**Background**

A food packer fills sealed film bags by machine, but still erects the cartons, packs them and stacks the pallets by hand. It needs an automated bag packing and palletizing line. The line takes flat carton blanks, card pads and bags, and delivers loaded pallets. The maker expects to build 20 lines a year. It is a packaging machinery builder with its own fabrication, machining, finishing and electrical shops, and with suppliers of castings, mouldings, gears, motion units, pneumatics and controls.

**Goals**

- Erect each carton, lay a pad in it, pack two bags, tape top and bottom, strap it and stack it.
- Deliver 5 cartons a minute, pallet changes included.
- Handle 60 kg at the palletizing tool, as a reserve for heavier products.
- Let a fitter reset carton forming and sealing by hand for a neighbouring carton size.
- Let a worn conveying element be changed without dismantling its conveyor.

**Constraints**

- Carton: 345 x 350 x 250 mm, about 12 kg packed.
- Bag: 280 x 280 x 90 mm, up to 6 kg, delivered at a height of 880 mm.
- Pallet: 1,050 x 1,060 x 140 mm, loaded with three layers of nine cartons and handled by forklift.
- Floor area 14 x 6 m and clear height 4 m, control cabinet apart.
- Mass up to 4,000 kg without cabinet and goods.
- Supply: 400 V three-phase, 10 kW; compressed air at 6 bar.
- Dry hall at 5 to 40 °C, with card dust.
- Emergency stops to ISO 13850 within reach of each work area. Upright axes must hold their loads when power or air fails. People must be kept away from the palletizer while it runs.

The designer's answer:

**Folding 17 m of stations into a 14 m hall**

Erector, infeed, pad corner, cross conveyor, packing conveyor, sealer, strapper and pick conveyor add up to about 16.9 m end to end, before any pallet conveyor. A straight line therefore doesn't fit. I fold it into a U: cartons go out along one leg, cross over, and come back to the pallets. The packing conveyor reaches past the corner, so bags enter at its far end on the same 880 mm rollers.

**Crossing from conveyor to pallet**

A jointed arm is the obvious palletizer. Only about 400 mm lies between the pick and pallet conveyors, so a pedestal between them would push them apart. A four-post gantry stands over both. The cartons are nearly square and keep one orientation, so three straight axes do without a wrist.

The gantry travels 2,128 x 894 x 1,090 mm. Three layers stand 1,340 mm above the floor on the pallet chains, and leave under a beam whose underside is at 1,400 mm.

The long beams are 120 x 120 x 6 tube. With the carriage at one side, a beam carries about 1,900 N at mid-span. F L³/48EI over 2.9 m gives about 0.8 mm of sag. An 80 x 80 x 4 tube would sag about 4 mm.

**Moving the bridge without racking it**

With 60 kg on the tool the moving bridge weighs about 310 kg. A ball screw of 20 mm lead would have to turn at 4,200 rpm for 1.4 m/s, and at nearly 3 m long it would whip well below that. I use 50 mm wide toothed belts on both sides, joined by a cross shaft, so that an off-centre carriage skews the bridge only slightly.

A 1 kW servo gives 3.18 N m x 7 x 0.95 = 21 N m, or 660 N at the 31.8 mm pulley radius, and three times that at peak. Accelerating at 4.2 m/s² takes 310 x 4.2 = 1,300 N. The carriage has the same drive and half the mass. At peak torque, with the carriage at the far side, the 20 mm cross shaft twists almost 3 degrees, so that side lags by about 1.5 mm until the acceleration ends.

Two shock absorbers at each end take 680 J, against the bridge's ½ x 310 x 1.4² = 304 J.

**Lifting and gripping**

The lift needs stiffness and must hold a load, so it uses a rack and pinion with a braked 2 kW servo. Ram, gripper and payload weigh about 107 kg, or 1,050 N. The drive gives 42 N m / 0.032 m = 1,320 N continuously. Its peak of 127 N m is too close to the gearbox's 130 N m, since in braking the losses add to the load: 3 x 6.37 x 7 / 0.95 = 141 N m. The drive's torque limit must be set lower; lifting at 10 m/s² takes only 107 x 19.8 x 0.032 = 68 N m.

At the lowest layer, sideways acceleration of 4.2 m/s² puts about 430 N m on the ram's guides. Across blocks 290 mm apart that is 1.5 kN, shared by two blocks rated at 26.5 kN each.

Four 125 mm bellows cups hold 4 x 420 = 1,680 N and sit clear of the strap. The gripper plate floats 15 mm on springs and 60 mm long bronze bushes. It still slides when only one cup is struck, and a switch then reports the crash.

**Opening a blank and filling the carton**

A pusher feeds blanks down a 19 degree magazine. Cups pull one open against a post, a rod and a rubber finger. Two folders close the inner flaps, ploughs close the outer ones, and side belts draw the carton over the tape head.

The packer lowers bags through a funnel with a mouth about 300 mm square, leaving about 10 mm around a 280 mm bag. Its four small cups hold 264 N against a 59 N bag. Three belts lift the carton off the rollers while it is filled, so the conveyor can bring up the next bag.

In the sealer, a blade and a kicker close the end flaps. A thin ski holds them down while two rods fold the side flaps over it.

Most of these strokes run between fixed ends, so air cylinders and rodless slides suit them. The guided and the rotary cylinders have pilot check valves. The main size settings use self-locking lead screws with handwheels.

**Rollers and pallet chains**

All 101 rollers are chain-driven, one 200 W gearmotor to a bed. Its 22 N m gives 730 N at the roller surface. Nine queued cartons slipping at a friction of 0.3 need about 320 N. Each axle slides out through the side rail once its spring pin is driven out, so one roller can be taken out from below, with the chain opened, where the space beside and under the rail is free.

The pallet motor's 300 N m pulls about 4,000 N at the chain wheels. Three full pallets and the chains, at a friction of 0.2, need about 2,300 N.

The chains run on acetal strips 2,755 mm long. From 20 to 40 °C each half grows about 3 mm, so only the middle screw fixes a strip. The other four sit in slots with 9 mm of travel either way.

**Making twenty a year**

- Frames are sawn S235 tube and laser-cut plate, welded. Hollow sections keep the mass down, and no moulds or patterns are needed.
- Welding distorts the rail seats, so the pads carry 0.5 mm to grind off in one setting afterwards.
- Guards and covers are laser-cut sheet, some of it folded. The folds have an inside radius of one thickness.
- The eight belt pulley units share one design. Their aluminium cheeks are milled, with one stepped bore for the bearing and the gearbox pilot. Their C45 shafts are turned.
- Servos, gearboxes, rails, cylinders, tape heads and the strapping head are bought. Sealed or shielded bearings and rail wipers limit the card dust that gets in.

**Cables, assembly and service**

Gantry cables cross X and Y in energy chains of R 90 and R 75. The lift's air hose and bus lead hang in a free loop. Power and fieldbus run from box to box under the conveyors, and an air main links the valve terminals.

The gantry frame is levelled and anchored first. Rails, bridge and carriage follow, then the pulley units and belts, and last the tower, ram and gripper. The rails and rollers of each bed are put together on the bench, then screwed to the stand. The packer frame is lowered over its conveyor before its lower ties are screwed in. Panels go on late, before the erector's handwheels and the strap reel.

**Check against the brief**

- Functions: a station is provided for every step. Forming, bag pick-up and flap folding are to be tested with real card and film.
- 5 cartons a minute: to be tested. The packer sets the pace, at an estimated 10 s a carton against 12 s allowed. The gantry needs about 7 s a carton plus up to 39 s for a pallet change: 27 x 7 + 39 = 228 s, against 324 s.
- 60 kg: met by the drives. The cups hold 2.9 times the static load, but only 1.4 times when lifting at 10 m/s², so heavy products need gentler acceleration. At 60 kg the controller keeps the lift to 4 m/s², which gives 1,680 / (60 x 13.8) = 2.0 times, and to 0.5 m/s, so that it stops in 0.5² / (2 x 4) = 31 mm of the 60 mm between its limit switches and buffers. Sideways, both limits have to be worked out from the cups' grip on card, and the lift brake's stop must be tried with the load.
- Carton, pallet and three layers: within reach, but the third layer is to be tested. A carried carton clears the third layer only above +349 mm of lift and meets a cable tray at +370 mm. Those 21 mm must also cover bulging cartons, and both limits drop as the cups' bellows shorten under vacuum. If they are too few, the tray must move out of the carton's way. Forks can enter from the side, with 90 mm between the conveyor's beams and the pallet's deck; the truck's forks and its way through the fence have to be settled with the buyer.
- Bag height of 880 mm: met. Rollers 165 mm apart give a 280 mm bag little support, so soft bags may sag. If real bags catch, that end needs rollers at a closer pitch.
- Resetting: adjustments are provided, and the side belts open from 210 to 396 mm. Some guides need a key. Each new size is to be tested.
- Changing a worn roller: missed at some places. The sealer's posts, the strapper's frame and neighbouring stations stand in the way of some axles, so more must be taken apart there. Those rollers must get spring-loaded axles that press in between the rails, and the room to take them out has to be checked. Elsewhere the bed's chain must still be opened.
- Floor and height: met without the fence, at about 12.3 x 5.3 m, and 3.43 m with the ram fully up. Whether the fence fits too is open.
- Mass: 3,500 kg estimated without the fence, to be weighed with it.
- Supply: to be tested. Rated outputs total about 7.3 kW, 24 V supplies included, but losses and servo peaks come on top. The air service unit is set for 6 bar.
- 5 to 40 °C: met for the strips' expansion. For the bought motors, electronics and pneumatics, the suppliers' temperature ratings have to be checked. Dust resistance is to be tested.
- Emergency stops: two buttons and five stations are fitted, each on two channels. The two stations on the gantry's posts must move to the outside of the fence. Conformity is to be tested.
- Holding loads: missed in part. The gantry's lift has a brake, which must hold 1,050 N x 0.032 m / 7 = 4.8 N m at the motor; its rating isn't shown and has to be confirmed. Pilot check valves hold the upright cylinders, and also the flap kicker and the two flap folders under the carton, which would sink without them. The 12 mm lift of the packer's belts has a self-locking drive. Without a check valve in its ejector the packer would drop a bag when air fails, so every ejector has one, and a blow-off to let go of the load. The packer's hold on film has to be tested, and so has the gripper's on card, which leaks; if a carton drops too soon, the gripper needs a vacuum reservoir. The two slides on the magazine's slope can still sink. They need clamps that close when air fails, and the clamps' room on the carriages and their air lines have to be worked out.
- Keeping people away: missed. There is no fence, and the line must not run automatically until an interlocked one is added. It needs light curtains that let only pallets through and a tunnel for the cartons, too long to reach through, and its distances have to be worked out within the 14 x 6 m.
- 20 a year: suits these processes; not costed.

The model that follows doesn't have the fence with its two stop stations, the clamps of the magazine's two slides or the new axles yet. These, the lift drive's lower torque limit and the sideways limits for 60 kg must be in before the line is released.

design.py (build123d, millimetres) builds the pieces and their assembly, and ends with product, the parts list, where each made piece names the folder of its shop programs. Its other words: bodies: what moves as one, the first standing still; joins: how the copies of a body hold; joints: a tree, each at 0 in the pose drawn; stops: copies that meet at the end of a range; couples: gears, screws, belts and cables; springs: their two ends; cables: drawn only; order: each copy with the way it comes from, and how far; show: about six seconds of the product at work; stands: false if it is held, hung or bolted down; mounted: what a wall, door or bench holds; yearly: how many are made in a year; spec: the ratings, loads, sizes and flows of such a product; drives: what moves each axis; tools: tool points with their payload. Part 1 of 8:

FILE: design.py
"""Carton packing and palletizing line with a three-axis gantry. Origin: the floor under the gantry's near right post."""
import math
from collections import defaultdict, namedtuple
from contextlib import contextmanager
from functools import cache

from build123d import *


X, Y, Z = Vector(1, 0, 0), Vector(0, 1, 0), Vector(0, 0, 1)
Size = namedtuple("Size", "w h t")  # a section and its wall, or a plate and its thickness
Fold = namedtuple("Fold", "corners t width")  # bent sheet: corners of its mid-plane, thickness, length along the bends

# Materials and finishes
DARK, GREY = "#34343d paint", "#5a5a5f paint"
FRAME, STAND, PLATE = ("mild steel S235", DARK), ("mild steel S235", "#0e0e10 paint"), ("mild steel S235", GREY)
PANEL, COVER, GUARD = ("steel DC01", DARK), ("steel DC01", GREY), ("steel DC01", "#0e0e10 paint")
STAINLESS = ("stainless steel 304", "brushed stainless steel")
ALLOY, GREY_ALLOY = ("aluminium 6061-T6", DARK), ("aluminium 6061-T6", GREY)
SHAFT, LONG_SHAFT, AXLE = ("steel C45", "blackened steel"), ("steel C45", DARK), ("mild steel S235", "zinc steel")
ROD = ("structural steel S355", "#0e0e10 paint")
ACETAL, BRONZE = ("acetal (POM)", "black plastic"), ("phosphor bronze", "bronze")
UNIT, DARK_UNIT = ("aluminium", GREY), ("aluminium", "#1c1c21 paint")
STEEL, RUBBER, PLASTIC = ("steel", "blackened steel"), ("rubber", "black rubber"), ("PA6-GF30", "black plastic")

# Stock and standard parts
TUBE_30, TUBE_40, TUBE_50, TUBE_60, TUBE_80 = Size(30, 30, 3), Size(40, 40, 4), Size(50, 50, 4), Size(60, 60, 4), Size(80, 80, 4)
CORNER = 3  # radius at the corners of cut plates
EDGE_BREAK = 0.4  # cut edges that lie open to the hand are chamfered so wide; small plates are tumbled
ROD_D, ROD_BEND = 16, 60  # bent guide rods
PITCH = {3: 0.5, 4: 0.7, 5: 0.8, 6: 1, 8: 1.25, 10: 1.5, 12: 1.75, 16: 2, 25: 1.5}
CLEARANCE = {3: 3.4, 4: 4.5, 5: 5.5, 6: 6.6, 8: 9, 10: 11, 12: 13.5, 16: 17.5}
CAP_HEAD = {3: (5.5, 2.5), 4: (7, 3), 5: (8.5, 4), 6: (10, 5), 8: (13, 6), 10: (16, 8), 12: (18, 10)}  # ISO 4762: head, key
RIVET_NUT = {6: (9, 15), 8: (11, 18), 12: (16, 25)}  # hole, length; for walls thinner than the screw
BUTTON_HEAD = {3: (5.7, 2), 4: (7.6, 2.5), 5: (9.5, 3), 6: (10.5, 4), 8: (14, 5)}  # ISO 7380: head, key
BUFFER = 25  # polyurethane buffers, across and high
SWITCH, EYE, SENSOR_HOLES = Size(40, 16, 12), Size(20, 32, 11), 25.4
SENSOR_BOX, FIELD_BOX = Size(110, 28, 14), Size(90, 160, 60)
SENSOR_SOCKETS = [(x, 0, SENSOR_BOX.t + 4) for x in (-27, -9, 9, 27)]
FIELD_SOCKETS = [(x, y, FIELD_BOX.t + 14) for y in (60, 30, 0, -30, -60) for x in (-20, 20)]
VALVE_SOCKETS = [(x, y, FIELD_BOX.t + 6) for y in (60, 36, 12, -12, -36, -60) for x in (-25, 0, 25)]
TRUNK_SOCKETS = [(side * (FIELD_BOX.w / 2 + 10), y, FIELD_BOX.t / 2) for side in (-1, 1) for y in (-30, 30)]
TRUNK, POWER, ENCODER, BUS, SENSOR = (12, "black rubber"), (10, "black rubber"), (7, "black rubber"), (6, "black rubber"), (4, "black rubber")  # cables
AIR_UNIT = Size(180, 180, 70)
ISOLATOR, ISOLATOR_LEADS, STOP_BOX, STOP_BOX_Z = 70, 18, Size(56, 80, 48), 1100
AIR_MAIN, AIR, HOSE = (16, "black plastic"), (8, "black plastic"), (6, "black plastic")  # polyurethane tube
LANE, CABLE_BEND = 12, 3.3  # from cable to cable in a run; bend radius in diameters
FOOT_Z = 90  # underside of the legs that stand on levelling feet
FOOT_PLATE = Size(60, 60, 20)
ANCHOR_LUG = 55  # legs without feet are shimmed level and anchored so far beside their axis

# The work
CARTON = Size(345, 350, 250)
FLAP = 170
PALLET, PALLET_BOARD = Size(1050, 1060, 140), 190

# Gantry frame
SPAN_X, SPAN_Y, BEAM_TOP = 2900, 1740, 1520
POST, BASE, BEAM_CAP, GUSSET = Size(120, 120, 6), Size(350, 350, 15), Size(120, 120, 4), Size(55, 110, 10)
ANCHOR_PITCH, ANCHOR_HOLE = 280, 18  # M16 anchors
PAD_W, PAD_T, PAD_OVER = 80, 11.5, 60  # the rails' pads, and how far they pass the pulleys' axes
SEAT_STOCK = 0.5  # each weldment is stress relieved and straightened; then so much is ground off its rail and rack seats, in one setting
BRIDGE_X, CARRIAGE_Y, RAM_BOTTOM = -1390, 754, 1380

# Size 25 profile rail and block
RAIL_W, RAIL_H, RAIL_WAIST, RAIL_PITCH, RAIL_HOLE, RAIL_SINK = 23, 22, 16.6, 60, 7, 9
GUIDE, GUIDE_HOLES = Size(84, 48, 40), 35
X_RAIL, Y_RAIL, Z_RAIL = 2730, 1370, 1520

# Belt axes: HTD 8M belts between eight like pulley units
BELT_PITCH, BELT_W, BELT_BACK, BELT_LAND, BELT_TOOTH = 8, 50, 1.55, 0.7, 3.2
PULLEY_TEETH = 25
PULLEY_R = PULLEY_TEETH * BELT_PITCH / (2 * math.pi)
X_TRUCK, Y_TRUCK = Size(586, 130, 15), Size(460, 220, 15)
TRUCK_SINK = 6.5  # screw heads lie under the belt
X_BLOCKS, Y_BLOCKS = 300, 360  # between a truck's two blocks
TRUCK_TOP = GUIDE.t + X_TRUCK.t  # heights on an axis count from its pad
PULLEY_Z = TRUCK_TOP + BELT_BACK + PULLEY_R
RISER = 75  # room for the belt above a truck
CHEEK, PULLEY_FOOT = Size(130, 170, 20), Size(80, 30, 130)
FOOT_SCREWS, BELT_TAKE_UP = (96, 62), 10  # each unit slides in slots, to tension its belt to 1,000 N
JACK_REACH, JACK_HEAD, WASHER_T = (SPAN_X - X_RAIL) / 2, 5.3, 1.6  # the jack screw's head bears on the rail's end
BEARING_BORE, BEARING_D, BEARING_W = 30, 55, 13  # 6006-2RS
BEARING_SEAT = BEARING_D - 0.02
DRIVE_D, PULLEY_BORE, PILOT_D = 20, 35, 50
DRIVE_KEY, PULLEY_KEY = Size(6, 6, 32), Size(10, 8, 40)  # DIN 6885 A
DRIVE_KEY_FLOOR, DRIVE_KEYWAY, PULLEY_KEY_FLOOR = 6.5, 12.8, 12.5
SHOULDER = PULLEY_FOOT.w / 2
SHAFT_END, UNIT_SIDE = SHOULDER + BEARING_W, SHOULDER + CHEEK.t
JOURNAL_R, SEAT_R = BEARING_BORE / 2 + 0.005, PULLEY_BORE / 2 + 0.015  # k5 and p6
HALF_SHAFT = [(SEAT_R, SHOULDER - 0.5), (SEAT_R - 0.5, SHOULDER), (JOURNAL_R, SHOULDER), (JOURNAL_R, SHAFT_END - 1), (JOURNAL_R - 1, SHAFT_END), (DRIVE_D / 2, SHAFT_END)]
PULLEY_SHAFT = [(r, -z) for r, z in HALF_SHAFT[::-1]] + HALF_SHAFT
STUB_IN, STUB_OUT, STUB_R, COUPLING = 5, 105, DRIVE_D / 2 - 0.02, Size(50, 70, 12)
STUB = [(0, STUB_IN), (STUB_R - 1, STUB_IN), (STUB_R, STUB_IN + 1), (STUB_R, SHAFT_END), (12.5, SHAFT_END), (12.5, 70), (DRIVE_D / 2, 70), (DRIVE_D / 2, STUB_OUT - 1), (DRIVE_D / 2 - 1, STUB_OUT), (0, STUB_OUT)]
STUB_KEY_Z, OUTPUT_KEY_Z = 28, 38
HOOD = Fold([(CHEEK.w / 2, CHEEK.h + 1), (-CHEEK.w / 2 - 3, CHEEK.h + 1), (-CHEEK.w / 2 - 3, 0)], 2, 2 * UNIT_SIDE)
CLAMP, CLAMP_HOLES = Size(104, 80, 15), (72, 66)  # six teeth on each belt end
CLAMP_CHANNEL, CLAMP_GROOVE = (BELT_W + 2, BELT_BACK + BELT_LAND), (BELT_W + 8, 5.6, BELT_BACK + BELT_LAND + BELT_TOOTH + 0.2)
# Overrun: the bridge brings 304 J and the carriage 133 J at full load and speed; two shock absorbers at each end take 680 J into the beams
ABSORBER, ABSORBER_STROKE, ABSORBER_Y, ABSORBER_Z, END_ROOM = 110, 25, 47, 20, 28
STOP_BLOCK, STRIKER, STRIKER_SCREWS = Size(40, 38, 20), Size(32, 30, 200), (-70, 0, 70)
BRAKING = {"bridge": 155, "carriage": 70}  # the limit switches trip a braking distance before the absorbers

# Bridge and carriage
BRIDGE_BEAM, BRIDGE_GAUGE, BRIDGE_WEB = Size(100, 80, 5), 486, Size(586, RISER, 10)
Y_CENTRES = 1540
BRIDGE_TOP = BEAM_TOP + PAD_T + TRUCK_TOP + RISER + BRIDGE_BEAM.h
DECK, DECK_Z, PILLARS = Size(760, Y_TRUCK.w, 15), BRIDGE_TOP + PAD_T + TRUCK_TOP + RISER, (234, 180)
PILLAR = [(5.5, 0), (14, 0), (14.5, 0.5), (14.5, RISER - 0.5), (14, RISER), (5.5, RISER)]

# Lift
RAM, RAM_LENGTH, RAM_GAUGE = Size(100, 80, 6), 1555, 52
RAM_CAP, RAM_PLUG, FLANGE, CAP_Y = Size(150, 160, 15), Size(100, 80, 15), Size(180, 160, 12), -20
TOWER_FACE, TOWER_SIDE = Size(190, 400, 15), Size(190, 400, 15)
TOWER_SCREWS = (45, 155, 265, 385)
TOWER_Y = RAM.h / 2 + GUIDE.t  # inner faces of the tower's front and back
LIFT_BLOCKS, PINION_Z, PINION_Y = (55, 345), 320, -37  # heights over the deck
MODULE, PINION_TEETH, PINION_FACE, PINION_HUB, BACKLASH = 2, 32, 24, 18, 0.15
PINION_R = MODULE * PINION_TEETH / 2
PINION = [(DRIVE_D / 2, 0), (21, 0), (22, 1), (22, PINION_HUB), (PINION_R + MODULE, PINION_HUB), (PINION_R + MODULE, PINION_HUB + PINION_FACE), (DRIVE_D / 2, PINION_HUB + PINION_FACE)]
RACK_BELOW, RACK_ABOVE, RACK_BACK, RACK_W = 84, 106, 22, 25  # teeth either side of the pinion
RACK_PINS = (-430, 570)
GRIPPER, CUP_PITCH, FLOAT_PINS, FLOAT_GAP, EJECTOR_Y = Size(260, 260, 12), (134, 190), (144, 60), 40, 98
FLOAT_SHOULDER, FLOAT_THREAD = 100, 16  # ISO 7379
FLOAT_BORE, FLOAT_SEAT, FLOAT_RISE = 12.4, 18, FLOAT_SHOULDER - FLOAT_GAP - FLANGE.t  # greased bushes, pressed into the flange
FLOAT_BUSH = [(FLOAT_BORE / 2, -FLANGE.t), (FLOAT_SEAT / 2 - 0.5, -FLANGE.t), (FLOAT_SEAT / 2 + 0.025, 1 - FLANGE.t), (FLOAT_SEAT / 2 + 0.025, 0),
              (10.5, 0), (10.5, FLOAT_RISE - 0.5), (10, FLOAT_RISE), (FLOAT_BORE / 2, FLOAT_RISE)]

# Energy chains roll in a tray on gantry frame and bridge; the lift's hose and bus lead hang in a free loop behind the tower
X_CHAIN, Y_CHAIN, CHAIN_WALL = Size(82, 24, 90), Size(54, 24, 90), 3  # outside width and height, and the length of an end
X_TRAY, X_TRAY_LENGTH, X_TRAY_Z, CABLE_BRACKET = Size(100, 30, 3), 2450, 1415, Size(90, 100, 6)
Y_TRAY, Y_TRAY_LENGTH, Y_TRAY_OUT, Z_LOOP, RAM_BORE = Size(100, 50, 3), 1300, 60, 90, 26  # Y_TRAY_OUT: how far the tray stands out from under its beam
Y_TRAY_Z = BRIDGE_TOP - BRIDGE_BEAM.h - Y_TRAY.h  # it hangs by one flange, low enough for a chain of R 75
Y_CHAIN_X = (BRIDGE_BEAM.w - BRIDGE_GAUGE + Y_TRAY_OUT - Y_TRAY.t) / 2

# Servo with planetary gearbox
GEAR_RATIO, GEAR_HOLES, GEAR_LENGTH, SERVO_FRAME, SERVO_HOLES, SERVO_SHAFT = 7, 56, 150, 100, 81.3, 19
SERVO_LENGTH = {"Servo": 240, "Lift servo": 260}

# Air cylinders of 50 bore with guide unit; slides: rodless cylinders with a ball guide, and lead screw tables on twin shafts
CYLINDER, CYLINDER_HOLES, YOKE_FACE, YOKE_HOLES = Size(130, 60, 100), (48, 60), 20, (50, 36)
CYLINDER_SEAT = Size(140, 120, 10)
SLIDE_END, SLIDE_AXIS, SLIDE_CARRIAGE, SLIDE_HOLES = Size(100, 60, 25), 32, Size(100, 62, 90), (42, 60)
SLIDE_FOOT = Size(100, 90, 8)
AIR_SLIDE_HOLE = 7  # the end caps lie far apart, so their screw holes are opened to ISO 273 coarse
BARREL = [(22, 2), (22, 22), (32, 22), (32, 42)]  # half the section of a rodless cylinder and its guide rail
FOOT_TOP, SLIDE_MARGIN = SLIDE_CARRIAGE.h + SLIDE_FOOT.t, SLIDE_END.t + SLIDE_CARRIAGE.t / 2
SHORT_SLIDE, MAGAZINE_SLIDE, LONG_SLIDE, HAND_SLIDE, LEAD = 910, 1130, 1300, 370, 4
SMALL_SHAFT, MOTOR_HOLES = 15, 84  # shaft ends of lead screws and 200 W gearmotors; the motors' flange
TAKE_UP = 16  # the motors slide in slots, to tension their chains and belts
TAPE_HEAD, TAPE_BOSS = Size(90, 300, 110), 2  # it is screwed on by the boss on one side, and stands clear on the other
HEAD_HALF, ROTARY, ROTARY_HOLES, ROTARY_KEY_Z = TAPE_HEAD.w / 2 + TAPE_BOSS, Size(110, 70, 60), (80, 44), 36
ROTARY_VALVES = Size(60, 20, 12)  # pilot check valves on the back of a rotary cylinder, between its screws
SMALL_KEY, SMALL_KEYWAY = Size(5, 5, 28), 9.8  # DIN 6885 A
CUP_PLATE, CUP_PLATE_HOLES = Size(240, 200, 10), (190, 150)
STEM_CUP = 100  # height of the small suction cups

# 08B chain on 11 teeth
CHAIN_TEETH, CHAIN_W, CHAIN_HALF, TOOTH_W = 11, 16, 5.9, 7
SPROCKET_R = 12.7 / 2 / math.sin(math.pi / CHAIN_TEETH)
SHEET, BUTTON_HOLE = 2, 22.5

# Roller beds
LINE_X, INFEED_X, CROSS_Y, PASS_Z = -728, -3380, 8550, 880  # the legs of the U, and the height of the rollers
ROLLER_D, ROLLER_WALL, AXLE_D, ROLLER_PITCH = 60, 2, 12, 165.1
ROLLER_Z = PASS_Z - ROLLER_D / 2
SIDE_RAIL, SIDE_GUIDE, RAIL_Z = Size(40, 80, 4), Size(60, 30, 3), 795  # RAIL_Z: the rails' underside
GUIDE_TOP, GUIDE_SEAT = RAIL_Z + SIDE_RAIL.h + SIDE_GUIDE.h, 10  # GUIDE_SEAT: screws in a guide stand so far out over the rail
KEEPER = Size(10, 20, 320)  # keeps the chain from lifting off the rollers' sprockets
CENTRING, CENTRING_LEAD, CENTRING_SCREWS, CENTRING_GAP, STOP_BAR = Size(80, 700, 5), (24, 250), (100, 600), 2.5, (50, 10)
BAG_GUIDE, BAG_LEAD, BAG_GAP, TRANSFER_STOP = Size(110, 700, 5), (55, 250), 5, Size(80, 130, 5)
TRANSFER, TRANSFER_BELTS, TRANSFER_LIFT, TRANSFER_SCREWS = Size(420, 340, 110), (-150, -50, 125), 12, 280
LEG_CAP, LEG_SCREWS, STRETCHER_Z, MOTOR_TIE_Z = Size(60, 130, 8), 96, 220, 720
HEAD_ROOM, CAP_ROOM, CHAIN_IN = 30, 10, 15  # from a rail to the tube's two ends, and to the chain
AXLE_SEAT, AXLE_PIN, PIN_IN = 15, 3, 2.2  # each axle slides out through the rail once its pin is driven out
MOTOR_PLATE, MOTOR_Z, SHOE_R, SHOE_PITCH = Size(240, 190, 8), 690, 30, 120
CHAIN_GUARD = Fold([(-115, 1), (-86, 1), (-86, 41), (86, 41), (86, 1), (115, 1)], SHEET, 150)
CHAIN_GUARD_Z, CHAIN_GUARD_FLOOR, CHAIN_GUARD_SCREWS = 636, Size(174, 42, SHEET), (206, 100)  # it ends 9 under the rail
SHOE_Z = ROLLER_Z - SPROCKET_R - SHOE_R
SHOE = [(5.5, 0), (24, 0), (24, 23), (23, 24), (7.5, 24), (7.5, 15.8), (5.5, 15.8)]  # the screw clamps only the steel sleeve
NARROW, WIDE, TABLE = 225, 370, 487  # half the width between the rails
Bed = namedtuple("Bed", "half length rollers pitch legs ends", defaults=[0])  # the motor is at the second leg; ends: pitch of one more roller at each end
LONG_BED, SEALER_BED = Bed(NARROW, 3230, 19, ROLLER_PITCH, (65, 3050), 95.25), Bed(NARROW, 2550, 19, 133.35, (75, 2475))
RETURN_BED = LONG_BED._replace(legs=tuple(LONG_BED.length - y for y in LONG_BED.legs))  # counted from its far end: its chain lies opposite the transfer
CROSS_BED, INFEED_BED = Bed(NARROW, 1950, 12, ROLLER_PITCH, (350, 1490)), Bed(NARROW, 1710, 10, ROLLER_PITCH, (285, 1425), 76.2)
CORNER_BED, TABLE_BED = Bed(WIDE, 1330, 8, ROLLER_PITCH, (265, 1260)), Bed(TABLE, 320, 4, 76.2, (160,))
PICK_Y, SEALER_Y, RETURN_Y, INFEED_Y, CORNER_X, CORNER_Y, CROSS_X = 330, 4320, 6875, 6120, -3365, 7835, -2950
RETURN_GUIDES, CORNER_GUIDE = (1440, CORNER_BED.length), 425  # what is left of the guides beside the two transfers
PICKED_Y, BAG_Y, BAG_LENGTH = 975, 9125, 280  # where cartons wait for the gantry, and bags for the packer

# Pallet conveyor
PALLET_X, PALLET_Y, PALLET_LENGTH, CHAIN_TOP = -2000, -2175, 6000, 450
PALLET_BEAM, PALLET_BEAM_Z, PALLET_HALF, STRAND_X = Size(50, 180, 5), 300, 550, 445
PALLETS, CARTON_PITCH, STATION_Y = (-1090, 950, 2770), (351, 354), SPAN_Y / 2  # a pallet is loaded under the gantry's middle
PALLET_STEP = PALLETS[1] - STATION_Y
PALLET_EYES = [y - PALLET_STEP - PALLET_BOARD / 2 for y in PALLETS]  # the first board slows the chains to 15 mm/s, the middle board's edge stops them
PALLET_MOTOR_Y = PALLET_EYES[0] + 140
PALLET_LEGS, PALLET_TIES, PALLET_TIE = (-1745, 65, 1875, 3620), (*PALLET_EYES, 2 * PALLET_MOTOR_Y - PALLET_EYES[0], 3450), Size(60, 40, 3)
PALLET_GAP, PALLET_GUIDE_SCREW = 3, PALLET_HALF + 32  # two pairs of guides centre the pallet under the gantry
LINK_PITCH, LINK_H, LINK_ROLLER, LINK_GAP, STRAND_TEETH, STRAND_LINKS = 50.8, 28, 20, 36, 9, 236
STRAND_R, STRAND_CENTRES, HEAD_Y = LINK_PITCH / 2 / math.sin(math.pi / STRAND_TEETH), (STRAND_LINKS - STRAND_TEETH) / 2 * LINK_PITCH, -2070
STRAND_Z = CHAIN_TOP - LINK_H / 2 - STRAND_R
STRAND_TOOTH_W, STRAND_SHROUD_W = LINK_GAP - 2, LINK_GAP + 4  # the teeth run free between the side plates, which pass over the wheel's shroud
WEAR_STRIP, TRACK_LENGTH, TRACK_BRACKET = Size(30, 15, 2765), 5530, PALLET_HALF - STRAND_X + TUBE_40.w / 2
STRIP_GAP, STRIP_PITCH, STRIP_SLIDE = 10, 670, 18  # each strip is fixed at its middle screw, and grows and shrinks along slots at the others
STRIP_LENGTH = WEAR_STRIP.t - STRIP_GAP
STRIP_FIXED = STRIP_LENGTH / 2
STRIP_SLIDING = [STRIP_FIXED + k * STRIP_PITCH for k in (-2, -1, 1, 2)]
SLEEVE_D, SLEEVE_H, SLEEVE_FLANGE, SLEEVE_FLANGE_T = 6, 8, 10, 1
STRIP_SINK, STRIP_PLAY = WEAR_STRIP.h - SLEEVE_H + SLEEVE_FLANGE_T, 0.3  # in a slot the screw clamps only the sleeve
STRIP_HOLE = ((SLEEVE_FLANGE + 1, STRIP_SINK), (SLEEVE_D + 0.1, WEAR_STRIP.h))  # width and depth, for flange and shank
STRIP_SLOT = ((SLEEVE_FLANGE + 1, STRIP_SINK + STRIP_PLAY), (SLEEVE_D + 2 * STRIP_PLAY, WEAR_STRIP.h))
PALLET_SHAFT, FLANGE_UNIT_HOLES, FLANGE_UNIT_T, SPROCKET_HUB = 40, 144, 16, 70  # UCFT208
LEG_PLATE_T, RETURN_HANGER = 10, Size(44, 115, 12)
PALLET_MOTOR_PLATE, PALLET_MOTOR_Z, DRIVE_CHAIN_X = Size(220, 320, 12), 145, 375
PALLET_MOTOR_HOLES, PALLET_PLATE_RISE = 116, 65
DRIVE_SPROCKET_R = 25.4 / 2 / math.sin(math.pi / 17)
TAKE_UP_PLATE, TAKE_UP_MIDDLE, TAKE_UP_SCREWS, STRAND_TAKE_UP = Size(270, 130, 15), (-25, 18), ((-105, 60), (55, 60)), 52  # enough to take two links out
TAKE_UP_LUG, TAKE_UP_JACK, TAKE_UP_SCREW = Size(32, 40, 20), (45, 11), 100

# Case erector
ERECTOR_LEFT, ERECTOR_RIGHT, ERECTOR_FRONT, ERECTOR_BACK = -4070, -2850, 3930, 6110
ERECTOR_INNER = -3875  # the frame's left side behind the front wall
ERECTOR_W, ERECTOR_D = ERECTOR_RIGHT - ERECTOR_INNER, ERECTOR_BACK - ERECTOR_FRONT
ERECTOR_BOTTOM, ERECTOR_DECK, ERECTOR_TOP = 370, 780, 1200
ERECTOR_STUB = 130
ERECTOR_LEGS, ERECTOR_SOLE, SOLE_Z, CASTOR_HOLES = (-3795, -2910), Size(120, 240, 20), 115, (60, 60)
POST_CAP = Size(80, 80, 5)
FRONT_PANELS, SIDE_PANELS, PANEL_GAP, PANEL_H, HALF_PANEL_H = (190, 96, 700, 130), (230, 900, 96, 800), 10, 720, (300, 390)
SKIRT, LEFT_PANEL = Size(960, HALF_PANEL_H[0], SHEET), Size(FRONT_PANELS[2], PANEL_H, SHEET)
BLANK_STOP_Y, BLANK_STOP = 5040, 400  # it stands 75 ahead of the stack; a blank's far edge swings back 55 as it is drawn round it
GUARD_BAY, GUARD_H = 595, 280
GUARD_PANE = Size(GUARD_BAY - 36, GUARD_H, SHEET)
CUP_SLIDE_Y, GUIDE_SLIDE_Y, FOLDER_SLIDE_X, FOLDER_SLIDE_Y = 4150, 4300, -2985, 4760
CUP_ARM_X, SIDE_GUIDE_X, PADDLE_Y, GUIDE_RISER = -3110, -3190, 4350, 45
CUP_SLIDE_Z, CUP_SEAT_Y, CUP_ARM_T, CUP_RISE, FORMING_Y = 852, 4130, 12, 153, 4630  # FORMING_Y: the middle of the opened carton
FOLDER_REACH, GUIDE_REACH, COLUMN_REACH, MAGAZINE_REACH = 510, 250, 60, 380  # lead screws, out to their handwheels
FOLDER_OUT, FOLDER_FACE, HUB_T = 60, 38, 15  # each folder's axis lies so far outside the carton, and under its shoe's face
FOLDER_Z, FOLDER_YS = PASS_Z + 1 - FOLDER_FACE, [FORMING_Y + side * (CARTON.h / 2 + FOLDER_OUT) for side in (-1, 1)]
FOLDER_SHOE = Fold([(0, FOLDER_FACE - 2), (185, FOLDER_FACE - 2), (215, FOLDER_FACE - 14)], 4, 80)  # it swings through 90 degrees; the rear flap rides over the turned-down tip
FOLDER_UPRIGHT, FOLDER_X, SKID, SKID_EAR = Size(100, 426, 12), INFEED_X - 55, Size(60, 292, 4), 47
PLOUGH, PLOUGH_X, PLOUGH_Y, PLOUGH_SPLAY = [(0, 0, 0), (0, 0, 300), (0, 385, 424)], 200, 5150, 19  # they end 1 over the bed
SQUARING_ROD, SQUARING_Z = [(0, 0, 0), (0, 0, 70), (0, 212, 220)], 935
LEFT_GUIDE, LEFT_GUIDE_Y, LEFT_GUIDE_RISE, SQUARING_FINGER = Size(476, 36, 8), 4813, 80, Size(40, 36, 3)
SKI, SKI_Y, SKI_Z = Fold([(0, 30), (80, 2), (1120, 2)], 4, 60), 4830, PASS_Z + CARTON.t + FLAP + 4
SKI_HANGER, SKI_HANGERS = Size(40, 180, 8), (5330, 5850)
ERECTOR_BED, BED_Y, BED_BEARER_Y, TAPE_Y = Size(190, 580, 8), 5810, 5545, 5740
SIDE_BELT_X, SIDE_BELT_Y, SIDE_BELT_CENTRES, SIDE_PULLEY_R = 208, 5955, 620, 35
BELT_DECK, BELT_DECK_Z, DECK_EDGE, BELT_BACKING = Size(126, 705, 8), PASS_Z - 12, 31, Size(10, 80, 515)  # the motors' screw heads lie 6 under the carton
DECK_BLOCK, DECK_BLOCK_X, DECK_BLOCK_YS, DECK_SCREWS = Size(30, 60, 80), 340, (BED_BEARER_Y, 5850), 36
DECK_SHIFT = (-65, 28)  # each deck slides in slots: 210 to 396 between the belts
SIDE_PULLEY = [(SMALL_SHAFT / 2, 0.3), (16, 0.3), (16, 8), (SIDE_PULLEY_R - 0.5, 8), (SIDE_PULLEY_R, 28), (SIDE_PULLEY_R, 68), (SIDE_PULLEY_R - 0.5, 88), (SMALL_SHAFT / 2, 88)]  # crowned
BELT_COVER = Fold([(95, 1), (60, 1), (60, 102), (-25, 102)], SHEET, 700)
TAPE_HANGER, TAPE_HOLES, TAPE_HOLES_Z = Size(260, 95, 6), 160, 85
COLUMN_X, COLUMN_Y, COLUMN_BASE, COLUMN_CAP, COLUMN_STEP, COLUMN_TOP = -3895, 5255, Size(200, 150, 5), Size(200, 150, 10), 1310, 1850
COLUMN_BASE_Y = COLUMN_Y - 20  # the column stands back, so that the blanks pass its slide
ARM_LENGTH, RETAINER_D, RETAINER_LENGTH, FINGERS = 840, 25, 1030, (290, 510, 710)
FINGER_ROD, ARM_FINGERS = 160, ((430, 110), (770, 140))
TOP_PLATE, TOP_PLATE_Z, TOP_ARM, TONGUE = Size(510, 790, 5), 1545, 660, Size(215, 345, 5)
MAGAZINE_SLOPE, MAGAZINE_X, MAGAZINE_Z, MAGAZINE_LENGTH, MAGAZINE_W, MAGAZINE_T = 19, -3990, 900, 1160, 1130, 10
MAGAZINE_ROD, BLANK_GUIDE_Y, BLANK_PUSHER_Y, MAGAZINE_RISER = 250, 4565, 4790, 110
MAGAZINE_RAIL_Y, MAGAZINE_WALL = 5050, 110
LEDGE, LEDGE_START, LEDGE_LEVEL = Size(960, 20, 20), -25, 80  # the blanks stand on two ledges, clear of the pusher's slide
LEDGE_NIB = (20, 6)  # keeps the first blank until the cups draw it over
PUSHER_TOP = Vector(60, 2) + Vector(0, 240).rotate(Axis.Z, -MAGAZINE_SLOPE)
BLANK_PUSHER = Fold([(-45, 2), (60, 2), (PUSHER_TOP.X, PUSHER_TOP.Y), (PUSHER_TOP.X + 35, PUSHER_TOP.Y + 10)], 4, 420)

# Pad loader
LOADER_END, LOADER_LEFT, LOADER_BAR, LOADER_RIGHT, LOADER_FRONT, LOADER_BACK, LOADER_TOP = -4585, -3850, -3200, -2876, 7850, 9040, 2185
STAGE_STEP = 85  # from a lift cylinder to the second one that it carries
LOADER_Y, LOADER_GAUGE, LOADER_ROD, LOADER_STROKE, LOADER_LIFT, LOADER_REACH = CROSS_Y - STAGE_STEP, 420, 25, 700, 800, 250
LOADER_CARRIAGE, LOADER_LUG, BUSH_PITCH = Size(210, 500, 10), Size(90, 75, 10), 132
BUSH_BLOCK, BUSH_AXIS, BUSH_HOLES = Size(76, 67, 51.5), 26, (50, 54)  # SC25UU
BIN, BIN_Z = Fold([(1, -450), (1, -390), (490, -390), (490, 390), (1, 390), (1, 450)], SHEET, 320), 1980
STACK_LEG_X, STACK_FRAME_Z, STACK_X, STACK_Y, STACK_Z, STACK_TABLE = -4376, 620, INFEED_X - LOADER_STROKE, 8365, 900, Size(425, 1150, 8)
STACK_TABLE_X, PAD_LENGTH, STACK_TOP, STACK_EYE = -22, 320, 1145, 170  # the table rises until the eye sees the top pad
STACK_GUIDE, STACK_GUIDE_X, STACK_GUIDES = Size(50, 800, 15), 185, {-1: (-380, -220, 170, 330), 1: (-200, -40, 330, 490)}
CORNER_PUSHER_Z, CORNER_PADDLE_X, SLIDE_PAD = 1000, -3600, Size(60, 25, 20)

# Side stop
STOP_X, STOP_Y, STOP_LEGS, STOP_TOP, STOP_Z, STOP_FRONT = -2017, 9050, (290, 340), Size(350, 400, 10), 1060, 8895
STOP_PADDLE, STOP_COVER = Fold([(65, 2), (-68, 2), (-68, 105)], 4, 130), Size(400, 560, SHEET)

# Bag packer
PACKER_HALF, PACKER_FRONT, PACKER_BACK, PACKER_TOP, PACKER_TIE_Z = 368, 8245, 9540, 1560, 490
PACKER_EAR, PACKER_RAIL_Z, PACKER_Y, PACKER_END, PACKER_GAUGE = Size(60, 150, 12), 1650, BAG_Y, Size(240, 130, 8), 190
PACKER_BAR_Z, PACKER_LIFT_Z, PACKER_GUSSET, GATE, GATE_Z = 60, 75, 130, Size(70, 25, 650), 1110
PACKER_START = (PACKER_FRONT + PACKER_BACK - LONG_SLIDE) / 2
PACKER_STOPS = (CROSS_Y - PACKER_START, PACKER_Y - PACKER_START)  # over the carton, and over the bag
CARRIER_FOOT, CARRIER_SEAT = Size(130, 73, 10), Size(130, 100, 10)
FUNNEL, FUNNEL_ARMS = Fold([(270, 1465), (194, 1440), (150, 1320)], SHEET, 460), 240
FUNNEL_CHUTE = Fold([(FUNNEL.width / 2 - 1, 1470), (FUNNEL.width / 2 - 1, 1440), FUNNEL.corners[-1]], SHEET, 290)  # the mouth is 300 square, over an opening of 335

# Flap folder and sealer
SEALER_POST_Y, SEALER_HALF, SEALER_POST, SEALER_BOTTOM, SEALER_TOP, SEALER_TIE_Z = 5430, 320, Size(50, 120, 4), 345, 1690, 560
SEALER_BEAM, SEALER_BEAM_Z, SEALER_SLIDE_Z, SEALER_CHAIN_Z, SEALER_REACH = Size(100, 40, 3), 1480, 1280, 640, 70
HEAD_T, BOOM_SLOPE, BOOM, BOOM_START = 6, 19, Size(102, 630, 6), (130, 1615)
BOOM_END = (BOOM_START[0] + BOOM.h * math.cos(math.radians(BOOM_SLOPE)), BOOM_START[1] + BOOM.h * math.sin(math.radians(BOOM_SLOPE)))
NOSE_Y, NOSE_Z, NOSE_T, NOSE_BAR = 540, 1490, 8, (60, 20)
NOSE_RAMP, NOSE_SOLE, FLAP_SKI = (600, 815), PASS_Z + CARTON.t + 3, Size(60, 415, 3)  # the front flap is down 160 before the rods meet the side flaps
FLAP_ROD, FLAP_ROD_ROOT, FLAP_ROD_SPLAY, ROD_ARM = [(0, 0, 0), (0, 0, 336), (0, 540, 191), (0, 540, -32)], (70, 30), 15, 180
KICKER_AXIS, KICKER_LENGTH, KICKER_ANGLE, KICKER_SWING = (660, 1560), 423, -30, (-54, 36)
KICKER_HEEL = (437, 122)  # swung down, its sole lies flat on the rear flap up to 96 before the nose
SCREW_BEARING_Z, TENSIONER_SCREWS = 675, (85, 110)
CONTROL_Y, CONTROL_DEPTH, CONTROL_TOP, CONTROL_H, CONTROL_HALF = 5830, 210, 900, 260, 257
CONTROL_SHELL = Fold([(-CONTROL_HALF, -CONTROL_H), (-CONTROL_HALF, -1), (CONTROL_HALF, -1), (CONTROL_HALF, -CONTROL_H)], SHEET, CONTROL_DEPTH)
CONTROL_BACK = Fold([(1, -5), (1, 1 - CONTROL_H), (CONTROL_DEPTH - 3, 1 - CONTROL_H)], SHEET, 2 * CONTROL_HALF - SHEET)
CONTROL_DOOR = Fold([(-30, SHEET - CONTROL_HALF), (-1, SHEET - CONTROL_HALF), (-1, CONTROL_HALF - SHEET), (-30, CONTROL_HALF - SHEET)], SHEET, CONTROL_H - 10)

# Strapper
STRAP_Y, STRAP_HALF, STRAP_POSTS, STRAP_BOTTOM, STRAP_TOP = 3945, 340, (-1273, -215, 85), 100, 877
TABLE_X, STRAP_SLOT = STRAP_POSTS[0] + TABLE + SIDE_RAIL.w / 2, 80
ARCH, ARCH_TOP, STRAP_TRACK, TABLE_TRACK = Size(40, 60, 3), 1630, Size(30, 15, 3), 400
TRACK_Z, TRACK_BEND, TRACK_CORNER_T, HEAD_BEARERS = PASS_Z - STRAP_TRACK.h - 5, 70, 20, 140
TRACK_CHEEK, TRACK_LIP, LIP_PITCH, CARTON_SENSOR_Y = 75, 1, 81, 200
STRAP_PANEL_H, STRAP_DOOR_H, STRAP_DOOR_W, STRAP_END_W = 770, 754, 514, 340
STRAP_SIDE_DOOR, DESK_WELL = Size(2 * STRAP_HALF - 16, STRAP_DOOR_H, SHEET), Size(160, 590, 20)
STRAP_SIDE, STRAP_LID, STRAP_DESK = Size(2 * STRAP_HALF + TUBE_40.w, STRAP_PANEL_H, SHEET), Size(STRAP_END_W, 2 * STRAP_HALF + TUBE_40.w, 3), Size(210, 640, 4)
GEAR_PLATE, GEAR_PLATE_Z = Size(2 * STRAP_HALF + TUBE_40.w, 300, 4), 560
STRAP_BOARD, SPACER_H = Size(140, 100, 1.6), 10
BOARD_SCREWS = [(x, y, 0) for x in (-65, 0, 65) for y in (-45, 45)]
BOARD_TERMINALS = {"supply": (-50, -42), "cam motor": (-22, -42), "feed motor": (18, -42), "heater": (46, -42), "sensors": (-50, 43), "buttons": (20, 43)}
ACCUMULATOR = Fold([(-40, 200), (-40, 1), (400, 1), (400, 200)], SHEET, 60)
ACCUMULATOR_GAP, CHIMNEY = 16, (260, 410)  # the loops lie between two sheets, which reach up to the head
COIL_BORE, COIL_W = 200, 190  # the standard core of machine strap
REEL_Y, REEL_Z, REEL_D, REEL_CORE, REEL_W, REEL_T = 3880, 640, 460, 190, COIL_W + 1, 4
SPINDLE_D, SPINDLE_LENGTH, REEL_OUT, COLLAR_W = 20, 275, 44, 18
BRAKE_R, BRAKE_PIN, BRAKE_PAD_T = 190, 12, 20  # a pad rubs on the inner flange with 60 N: 4 N m, which stops the full reel within a turn
BRAKE_PAD, BRAKE_SPRING = [(6.25, 0), (14.5, 0), (14.5, BRAKE_PAD_T), (6.25, BRAKE_PAD_T)], REEL_OUT - BRAKE_PAD_T - SHEET
REEL_BUSH = [(SPINDLE_D / 2 + 0.1, -12), (12, -12), (12.55, -11), (12.55, 0), (19.5, 0), (19.5, 4), (SPINDLE_D / 2 + 0.1, 4)]
REEL_COLLAR = [(SPINDLE_D / 2, 0), (19, 0), (19.5, 0.5), (19.5, COLLAR_W - 0.5), (19, COLLAR_W), (SPINDLE_D / 2, COLLAR_W)]

# Cartons on the line
PICK_LIFT, PICK_CARRY, CARRY_R = 350, Vector(PALLET_X - CARTON_PITCH[0] - LINE_X, STATION_Y - CARTON_PITCH[1] - PICKED_Y), 100000
CARRY_TURN, CARRY_DROP = math.degrees(PICK_CARRY.length / CARRY_R), PASS_Z - CHAIN_TOP - PALLET.t - CARTON.t
CARTON_RUN = 800
CARTONS = [  # where it stands, which way and how far it runs on, and where it can be lifted off
    ("Carton", LINE_X, 3990, -Y, CARTON_RUN, -Y * 500), ("Carton", LINE_X, 5470, -Y, CARTON_RUN, -Y * 700),
    ("Open carton", LINE_X, 7560, -Y, CARTON_RUN, Y * 100), ("Open carton", LINE_X, CROSS_Y, -Y, 90, -X * 700), ("Open carton", INFEED_X, CROSS_Y, X, 700, X * 1400),
    ("Open carton", -2290, CROSS_Y, X, CARTON_RUN, X * 300), ("Open carton", INFEED_X, 6460, Y, CARTON_RUN, Y * 100)]


# Features that several pieces share

pieces, holes = {}, defaultdict(list)


def made(name, look):
    """Enters a made piece in the parts list."""
    def enter(make):
        pieces[name] = {"folder": make.__name__[5:], "material": look[0], "finish": look[1]}
        return cache(make)
    return enter


def bought(name, what, look=None, grams=None, **more):
    """Enters a bought piece in the parts list."""
    pieces[name] = {"bought": what, **({"material": look[0], "finish": look[1], "grams": grams} if look else {}), **more}
    return cache


def thread(d, z0, z1, male=True, pitch=None):
    return {"male": male, "d": d, "pitch": pitch or PITCH[d], "from": [0, 0, z0], "to": [0, 0, z1]}


def at(x=0, y=0, z=0, up=Z, across=None):
    """A place: the piece's z points along up, its x along across (else along X, or along Y if up is X)."""
    return Location(Plane((x, y, z), across or (Y if abs(up.X) > 0.7 else X), up))


def grid(a, b, z=0, x=0, y=0):
    """The corners of an a by b rectangle about x, y."""
    return [(x + i * a / 2, y + j * b / 2, z) for i in ((-1, 1) if a else (0,)) for j in ((-1, 1) if b else (0,))]


def box_section(size):
    with BuildSketch() as section:
        RectangleRounded(size.w, size.h, 2 * size.t)
        RectangleRounded(size.w - 2 * size.t, size.h - 2 * size.t, size.t, mode=Mode.SUBTRACT)
    return section.sketch


def angle_section(size):
    with BuildSketch() as section:
        Polygon((0, 0), (size.w, 0), (size.w, size.t), (size.t, size.t), (size.t, size.h), (0, size.h), align=None)
    return section.sketch


def fold_section(fold):
    """The section of a bent sheet; every bend has an inside radius of one thickness."""
    points = [Vector(*p) for p in fold.corners]
    normals = [Z.cross(b - a).normalized() for a, b in zip(points, points[1:])]
    pairs = list(zip(normals[:1] + normals, normals + normals[-1:]))
    sides = {s: [p + (m + n) * (s * fold.t / 2 / (1 + m.dot(n))) for p, (m, n) in zip(points, pairs)] for s in (-1, 1)}
    with BuildSketch() as section:
        Polygon(*sides[-1], *sides[1][::-1], align=None)
        for s, side in sides.items():
            for corner, (m, n) in list(zip(side, pairs))[1:-1]:
                fillet(section.vertices().sort_by_distance(corner)[0], fold.t if s * m.cross(n).Z > 0 else 2 * fold.t)
    return section.sketch


def loop_section(wheels, outside, inside):
    """The band that a belt or chain fills, anticlockwise round wheels (x, y, pitch radius; negative where it presses on the back)."""
    def outline(grow):
        runs = []
        for (x0, y0, r0), (x1, y1, r1) in zip(wheels, wheels[1:] + wheels[:1]):
            span = Vector(x1 - x0, y1 - y0)
            normal = span.normalized().rotate(Axis.Z, -math.degrees(math.acos((r0 - r1) / span.length)))
            runs.append((Vector(x0, y0) + normal * (r0 + grow), Vector(x1, y1) + normal * (r1 + grow)))
        return Wire([e for (a, b), (c, _) in zip(runs, runs[1:] + runs[:1]) for e in (Edge.make_line(a, b), Edge.make_tangent_arc(b, b - a, c))])
    return Face(outline(outside), [outline(-inside)])


def sprocket_section(teeth, pitch_r, tip_r, roller_d):
    with BuildSketch() as section:
        Circle(tip_r)
        with PolarLocations(pitch_r, teeth):
            Circle(0.52 * roller_d, mode=Mode.SUBTRACT)
            Polygon((-0.2 * roller_d, -0.46 * roller_d), (roller_d, -roller_d), (roller_d, roller_d), (-0.2 * roller_d, 0.46 * roller_d), align=None, mode=Mode.SUBTRACT)
    return section.sketch


def disc(d, z0, z1, x=0, y=0, mode=Mode.ADD):
    with Locations((x, y, (z0 + z1) / 2)):
        Cylinder(d / 2, abs(z1 - z0), mode=mode)


def bore(d, z0, z1, x=0, y=0):
    disc(d, z0, z1, x, y, Mode.SUBTRACT)


def block(w, h, z0, z1, x=0, y=0, mode=Mode.ADD):
    with Locations((x, y, (z0 + z1) / 2)):
        Box(w, h, abs(z1 - z0), mode=mode)


def pocket(w, h, z0, z1, x=0, y=0):
    block(w, h, z0, z1, x, y, Mode.SUBTRACT)


def barbed_skirt(hole):
    """Four legs that snap behind a hole in sheet."""
    r = hole / 2
    with BuildSketch(Plane.XZ) as leg:
        Polygon((r - 1, 0), (r - 0.1, 0), (r - 0.1, -SHEET - 0.2), (r + 0.4, -SHEET - 0.2), (r - 0.4, -8), (r - 1, -8), align=None)
    revolve(leg.sketch, axis=Axis.Z)
    pocket(hole + 2, 3, -8, 0)
    pocket(3, hole + 2, -8, 0)


def prism(w, h, corner, z0, z1):
    """A block with its four upright edges chamfered."""
    with BuildSketch(Plane.XY.offset(z0)) as section:
        Rectangle(w, h)
        chamfer(section.vertices(), corner)
    extrude(section.sketch, z1 - z0)


def hexagon(flats, z0, z1, mode=Mode.ADD):
    with BuildSketch(Plane.XY.offset(z0)) as section:
        RegularPolygon(flats / 2, 6, major_radius=False)
    extrude(section.sketch, z1 - z0, mode=mode)


def keyseat(key, floor, z, mode=Mode.SUBTRACT):
    """The seat of a DIN 6885 A key (width, height, length) on the +x side, its middle at z."""
    with BuildSketch(Plane((floor, 0, z), Z, X)) as seat:
        SlotOverall(key.t, key.w)
    extrude(seat.sketch, key.h, mode=mode)


def tube_plug(size):
    """Its ribs are drawn as a tight shank"""
    with BuildSketch() as section:
        RectangleRounded(size.w - 2 * size.t + 0.04, size.h - 2 * size.t + 0.04, size.t + 0.2)
    extrude(section.sketch, -8)


def box_with_sockets(sockets, d):
    prism(FIELD_BOX.w, FIELD_BOX.h, 5, 0, FIELD_BOX.t)
    block(40, FIELD_BOX.h + 40, 0, 3)  # lugs
    for x, y, z in sockets:
        disc(d, FIELD_BOX.t, z, x, y)
    with Locations(*[at(0, y, z, X) for _, y, z in TRUNK_SOCKETS[:2]]):
        Cylinder(10, 2 * TRUNK_SOCKETS[-1][0])


def cap_screw(d, length):
    disc(d, -length, 0)
    disc(CAP_HEAD[d][0], 0, d)
    hexagon(CAP_HEAD[d][1], 0.45 * d, d, Mode.SUBTRACT)


def button_screw(d, length):
    disc(d, -length, 0)
    Cone(BUTTON_HEAD[d][0] / 2, 0.45 * d, 0.55 * d, align=(Align.CENTER, Align.CENTER, Align.MIN))
    hexagon(BUTTON_HEAD[d][1], 0.2 * d, d, Mode.SUBTRACT)


def rivet_nut(d):
    """Drawn without its flush head and its bulge behind the wall"""
    disc(RIVET_NUT[d][0], -RIVET_NUT[d][1], 0)
    bore(d, -RIVET_NUT[d][1], 0)


def set_screw(d, length):
    disc(d, -length, 0)
    hexagon(d / 2, -d / 2, 0, Mode.SUBTRACT)


def screw_holes(name):
    """The piece's share of the hole series below: a screw's place gives the clearance hole in one piece and the tapped hole in the other."""
    drills = []
    for start, way, d, depth, tapped in holes[name]:
        mouth = Plane(start, z_dir=way).offset(-0.01)
        drills.append(Solid.make_cylinder(d / 2, depth + 0.02, mouth))
        if tapped:  # the tap drill runs on for two pitches
            drills[-1] += Solid.make_cylinder(round(d - PITCH[d] + 0.01, 1) / 2, depth + 2 * PITCH[d], mouth)
    add(drills, mode=Mode.SUBTRACT)


def rail_holes(length):
    count = int((length - 16) // RAIL_PITCH) + 1
    return [((k - (count - 1) / 2) * RAIL_PITCH, 0, 0) for k in range(count)]


def rail_section(play=0):
    w, n, h = RAIL_W / 2 + play, RAIL_WAIST / 2 + play, RAIL_H
    half = [(w, 0), (w, 0.45 * h), (n, 0.58 * h), (n, 0.68 * h), (w, 0.8 * h), (w, h + play)]
    with BuildSketch(Plane.YZ) as section:
        Polygon(*half, *[(-y, z) for y, z in half[::-1]], align=None)
    return section.sketch


def profile_rail(length):
    extrude(rail_section(), length / 2, both=True)
    with Locations(*rail_holes(length)):
        bore(11, RAIL_H - RAIL_SINK, RAIL_H)

def toothed_belt(centres):
    """Round two pulleys, the first at the origin, with a tooth at the far side of each."""
    quarter = math.pi * PULLEY_R / 2

    def spot(s, depth):
        r, run = PULLEY_R - depth, min(max(s - quarter, 0), centres)
        turn = (s - run) / PULLEY_R
        return run - r * math.cos(turn), -r * math.sin(turn)
    tooth = [(-2.6, BELT_LAND), (-1.2, BELT_LAND + BELT_TOOTH), (1.2, BELT_LAND + BELT_TOOTH), (2.6, BELT_LAND)]
    lower = [spot(k * BELT_PITCH + s, depth) for k in range(round((centres + 2 * quarter) / BELT_PITCH)) for s, depth in tooth]
    back = loop_section([(0, 0, PULLEY_R), (centres, 0, PULLEY_R)], BELT_BACK, 0).outer_wire()
    extrude(Face(back, [Wire.make_polygon(lower + [(centres - x, -y) for x, y in lower])]), BELT_W, dir=Z)


def servo_case(length):
    prism(SERVO_FRAME, SERVO_FRAME, 4, -12, 0)
    prism(SERVO_FRAME - 2, SERVO_FRAME - 2, 29, 45 - length, -12)
    disc(88, -length, 45 - length)  # encoder cap
    disc(95, 0, 3)  # pilot
    block(40, 24, 55 - length, 95 - length, y=60)  # power socket
    block(30, 30, 8 - length, 38 - length, y=55)  # encoder socket
    bore(SERVO_SHAFT + 0.1, 25 - length, 3)
    bore(56, 55 - length, -25)


def servo_rotor(length):
    disc(SERVO_SHAFT, 26 - length, 45)
    disc(55, 55.1 - length, -25.1)


def cylinder_body(stroke, guided=True):
    """Its front face on z = 0, the rod toward +z, seated on its -y side."""
    back = -CYLINDER.t - 90 - stroke
    block(CYLINDER.w if guided else 70, CYLINDER.h, -CYLINDER.t, 0)
    prism(56, 56, 8, back, -CYLINDER.t)
    for z in (back, -CYLINDER.t - 30):
        prism(CYLINDER.h, CYLINDER.h, 4, z, z + 30)
        with Locations(at(0, CYLINDER.h / 2, z + 15, Y)):
            disc(14, 0, 12)  # flow control with push-in port
            if guided:
                block(40, 18, 0, 9)  # pilot check valve: it shuts the air in when the line is vented, so that no load falls
    block(12, 16, -CYLINDER.t - 56, -CYLINDER.t - 44, y=CYLINDER.h / 2 + 4)  # socket of the reed switches
    bore(50, back + 30, -CYLINDER.t - 30)
    bore(20.1, -CYLINDER.t - 30, 0)
    for x in (-46, 46) if guided else ():
        bore(16.1, -CYLINDER.t, 0, x)


def cylinder_rods(stroke, guided=True):
    piston = -CYLINDER.t - 60 - stroke
    block(CYLINDER.w if guided else 70, 56, 2, YOKE_FACE)
    disc(20, piston + 1, 2)
    disc(49.8, piston + 0.1, piston + 29.9)
    for x in (-46, 46) if guided else ():
        disc(16, -CYLINDER.t - 10 - stroke, 2, x)


def barrel(z0, z1, play=0, mode=Mode.ADD):
    with BuildSketch(Plane.XY.offset(z0)) as section:
        Polygon(*BARREL, *[(-x, y) for x, y in BARREL[::-1]], align=None)
        if play:
            offset(amount=play, kind=Kind.INTERSECTION)
    extrude(section.sketch, z1 - z0, mode=mode)


def slide_base(length, air=True):
    """Seated on y = 0, running along z."""
    for z in (0, length - SLIDE_END.t):
        block(SLIDE_END.w, SLIDE_END.h, z, z + SLIDE_END.t, y=SLIDE_END.h / 2)
    if air:
        barrel(0, length)
    else:
        for x in (-36, 36):
            disc(16, 0, length, x, SLIDE_AXIS)
        bore(16.1, 0, length, 0, SLIDE_AXIS)


def slide_carriage(air=True):
    half = SLIDE_CARRIAGE.t / 2
    block(SLIDE_CARRIAGE.w, SLIDE_CARRIAGE.h - 6, -half, half, y=SLIDE_CARRIAGE.h / 2 + 3)
    if air:
        barrel(-half, half, 0.05, Mode.SUBTRACT)
    else:
        for x in (-36, 0, 36):
            bore(16.1, -half, half, x, SLIDE_AXIS)


def lead_screw(reach, tail=6):
    disc(SMALL_SHAFT, -tail, HAND_SLIDE + reach)
    disc(16, -1, HAND_SLIDE + 1)
    disc(26, -6, -0.1)  # thrust collars
    disc(26, HAND_SLIDE + 0.1, HAND_SLIDE + 6)


def chain_band(wheels, half=CHAIN_HALF, width=CHAIN_W, between=TOOTH_W + 0.1, tips=3.5):
    """A chain drawn as the band of its side plates"""
    extrude(loop_section(wheels, half, half), width / 2, both=True)
    extrude(loop_section(wheels, tips, half + 1), between / 2, both=True, mode=Mode.SUBTRACT)


def chain_end(size):
    """The bracket and first link of an energy chain, which runs on along x; the links between its two ends follow the cables and aren't drawn"""
    block(size.t, size.w, 0, size.h)
    pocket(size.t, size.w - 2 * CHAIN_WALL, CHAIN_WALL, size.h - CHAIN_WALL)
    pocket(size.t - 30, size.w - 2 * CHAIN_WALL, CHAIN_WALL, size.h)


def motor_slots(pitch, screw, shaft, rotation=90):
    SlotCenterToCenter(TAKE_UP, shaft + 5, rotation, mode=Mode.SUBTRACT)
    with GridLocations(pitch, pitch, 2, 2):
        SlotCenterToCenter(TAKE_UP, CLEARANCE[screw], rotation, mode=Mode.SUBTRACT)


def keyed_bore():
    Circle(SMALL_SHAFT / 2 + 0.1, mode=Mode.SUBTRACT)
    Rectangle(SMALL_KEYWAY, SMALL_KEY.w + 0.2, align=(Align.MIN, Align.CENTER), mode=Mode.SUBTRACT)


def panel_control(head, height):
    disc(29, 0, 8)
    disc(head, 8, height)
    disc(22, -20, 0)
    block(15, 15, -45, -20)  # contact block


def roller_ys(bed):
    ys = [bed.length / 2 + (k - (bed.rollers - 1) / 2) * bed.pitch for k in range(bed.rollers)]
    return [ys[0] - bed.ends, *ys, ys[-1] + bed.ends] if bed.ends else ys


def by_motor_leg(bed, distance):
    return bed.legs[1] + math.copysign(distance, bed.legs[0] - bed.legs[1])


def motor_y(bed):
    return by_motor_leg(bed, (TUBE_60.w + MOTOR_PLATE.w) / 2) if len(bed.legs) > 1 else bed.length / 2


def bed_chain(bed):
    ys, y = roller_ys(bed), motor_y(bed)
    wheels = [(ys[0], ROLLER_Z, SPROCKET_R), (y - SHOE_PITCH / 2, SHOE_Z, -SHOE_R), (y, MOTOR_Z, SPROCKET_R), (y + SHOE_PITCH / 2, SHOE_Z, -SHOE_R), (ys[-1], ROLLER_Z, SPROCKET_R)]
    chain_band(wheels[::2] if bed == TABLE_BED else wheels)


def roller_end(nose):
    """A plug with a shielded 6001 bearing inside; the tube ends on z = 0. Its ribs are drawn as a tight shank"""
    disc(ROLLER_D - 2 * ROLLER_WALL + 0.08, -20, 0)
    disc(ROLLER_D - 1, 0, 3)
    disc(30, 3, nose)


def tube_length(half):
    return 2 * half - HEAD_ROOM - CAP_ROOM


def axle_length(half):
    return 2 * (half + AXLE_SEAT)


def roller_axle(half):
    r, length = AXLE_D / 2, axle_length(half)
    with BuildSketch(Plane.XZ) as section:
        Polygon((0, 0), (r - 1, 0), (r, 1), (r, length - 1), (r - 1, length), (0, length), align=None)
    revolve(section.sketch, Axis.Z)


def tie_length(half):
    return 2 * half + SIDE_RAIL.w - TUBE_60.w


def stretcher_length(bed):
    return abs(bed.legs[1] - bed.legs[0]) - TUBE_60.w


def strap_track(length):
    block(STRAP_TRACK.w, STRAP_TRACK.h, 0, length, y=STRAP_TRACK.h / 2)
    pocket(STRAP_TRACK.w - 2 * STRAP_TRACK.t, STRAP_TRACK.h, 0, length, y=STRAP_TRACK.h / 2 + STRAP_TRACK.t)


# Pieces

@bought("Buffer", "polyurethane buffer 25 x 25, stud M6 x 10", RUBBER, 22, threads=[thread(6, 0, -10)])
def make_buffer():
    with BuildPart() as buffer:
        disc(BUFFER, 0, BUFFER)
        fillet(buffer.edges().sort_by(Axis.Z)[-1], 3)
        disc(6, -10, 0)
    return buffer.part


@bought("Proximity switch", "optical proximity sensor 24 V PNP, flat, background suppression, set from 10 to 250 mm", PLASTIC, 25)
def make_proximity_switch():
    with BuildPart() as switch:
        block(SWITCH.w, SWITCH.h, 0, SWITCH.t)
        pocket(12, 8, SWITCH.t - 0.5, SWITCH.t)  # lens
        screw_holes("Proximity switch")
    return switch.part


@bought("Photo eye", "diffuse photoelectric sensor 24 V PNP, background suppression, set from 20 to 300 mm", PLASTIC, 25)
def make_photo_eye():
    with BuildPart() as eye:
        block(EYE.w, EYE.h, 0, EYE.t)
        pocket(1, 18, 2, EYE.t - 2, x=EYE.w / 2)  # lens
        screw_holes("Photo eye")
    return eye.part


@bought("Air service unit", "air service unit G1/2, 6 bar, 3000 l/min: lockable cock, filter, regulator, 24 V soft-start and dump valve, branch module with two outlets", DARK_UNIT, 1500)
def make_air_service_unit():
    with BuildPart() as unit:
        block(AIR_UNIT.w, 60, 0, AIR_UNIT.t)
        block(40, AIR_UNIT.h + 40, 0, 3)  # lugs
        with Locations(at(0, 0, AIR_UNIT.t / 2, Y)):
            Cylinder(25, AIR_UNIT.h)  # knob and bowl
        with Locations(at(AIR_UNIT.w / 2, 0, AIR_UNIT.t / 2, X)):
            disc(21, 0, 35)  # inlet: the works' hose plugs on here; both outlets are at the other end, behind the dump valve
        screw_holes("Air service unit")
    return unit.part


@bought("Rivet nut M6", "blind rivet nut M6, knurled, flush head", STEEL, 4, threads=[thread(6, 0, -RIVET_NUT[6][1], False)])
def make_rivet_nut_m6():
    with BuildPart() as nut:
        rivet_nut(6)
    return nut.part


@bought("Rivet nut M8", "blind rivet nut M8, knurled, flush head", STEEL, 6, threads=[thread(8, 0, -RIVET_NUT[8][1], False)])
def make_rivet_nut_m8():
    with BuildPart() as nut:
        rivet_nut(8)
    return nut.part


@bought("Rivet nut M12", "blind rivet nut M12, knurled, flush head", STEEL, 17, threads=[thread(12, 0, -RIVET_NUT[12][1], False)])
def make_rivet_nut_m12():
    with BuildPart() as nut:
        rivet_nut(12)
    return nut.part


@bought("Valve terminal", "valve terminal 24 V with fieldbus inputs, five 5/3 valves with regulator plates, and a vacuum ejector with check valve and blow-off", DARK_UNIT, 1300)
def make_valve_terminal():
    with BuildPart() as terminal:
        box_with_sockets(VALVE_SOCKETS, 12)
        screw_holes("Valve terminal")
    return terminal.part


@bought("Sensor box", "fieldbus input and output module 24 V, IP67, four keyed M12 sockets", PLASTIC, 130)
def make_sensor_box():
    with BuildPart() as box:
        block(SENSOR_BOX.w, SENSOR_BOX.h, 0, SENSOR_BOX.t)
        for x, y, z in SENSOR_SOCKETS:
            disc(12, SENSOR_BOX.t, z, x, y)
        screw_holes("Sensor box")
    return box.part


@bought("Field box", "field distributor IP65 with mains inlet, two motor starters, keyed M23 and M12 sockets, 400 V and 24 V, 16 A circuit breaker, earth stud", DARK_UNIT, 900)
def make_field_box():
    with BuildPart() as box:
        box_with_sockets(FIELD_SOCKETS, 22)
        screw_holes("Field box")
    return box.part


@bought("Tube plug 30x30", "ribbed plug for 30 x 30 tube", ("LDPE", "#34343d plastic"), 4)
def make_tube_plug_30x30():
    with BuildPart() as plug:
        tube_plug(TUBE_30)
    return plug.part


@bought("Tube plug 40x40", "ribbed plug for 40 x 40 tube", ("LDPE", "#34343d plastic"), 8)
def make_tube_plug_40x40():
    with BuildPart() as plug:
        tube_plug(TUBE_40)
    return plug.part


@bought("Tube plug 60x60", "ribbed plug for 60 x 60 tube", ("LDPE", "#34343d plastic"), 18)
def make_tube_plug_60x60():
    with BuildPart() as plug:
        tube_plug(TUBE_60)
    return plug.part
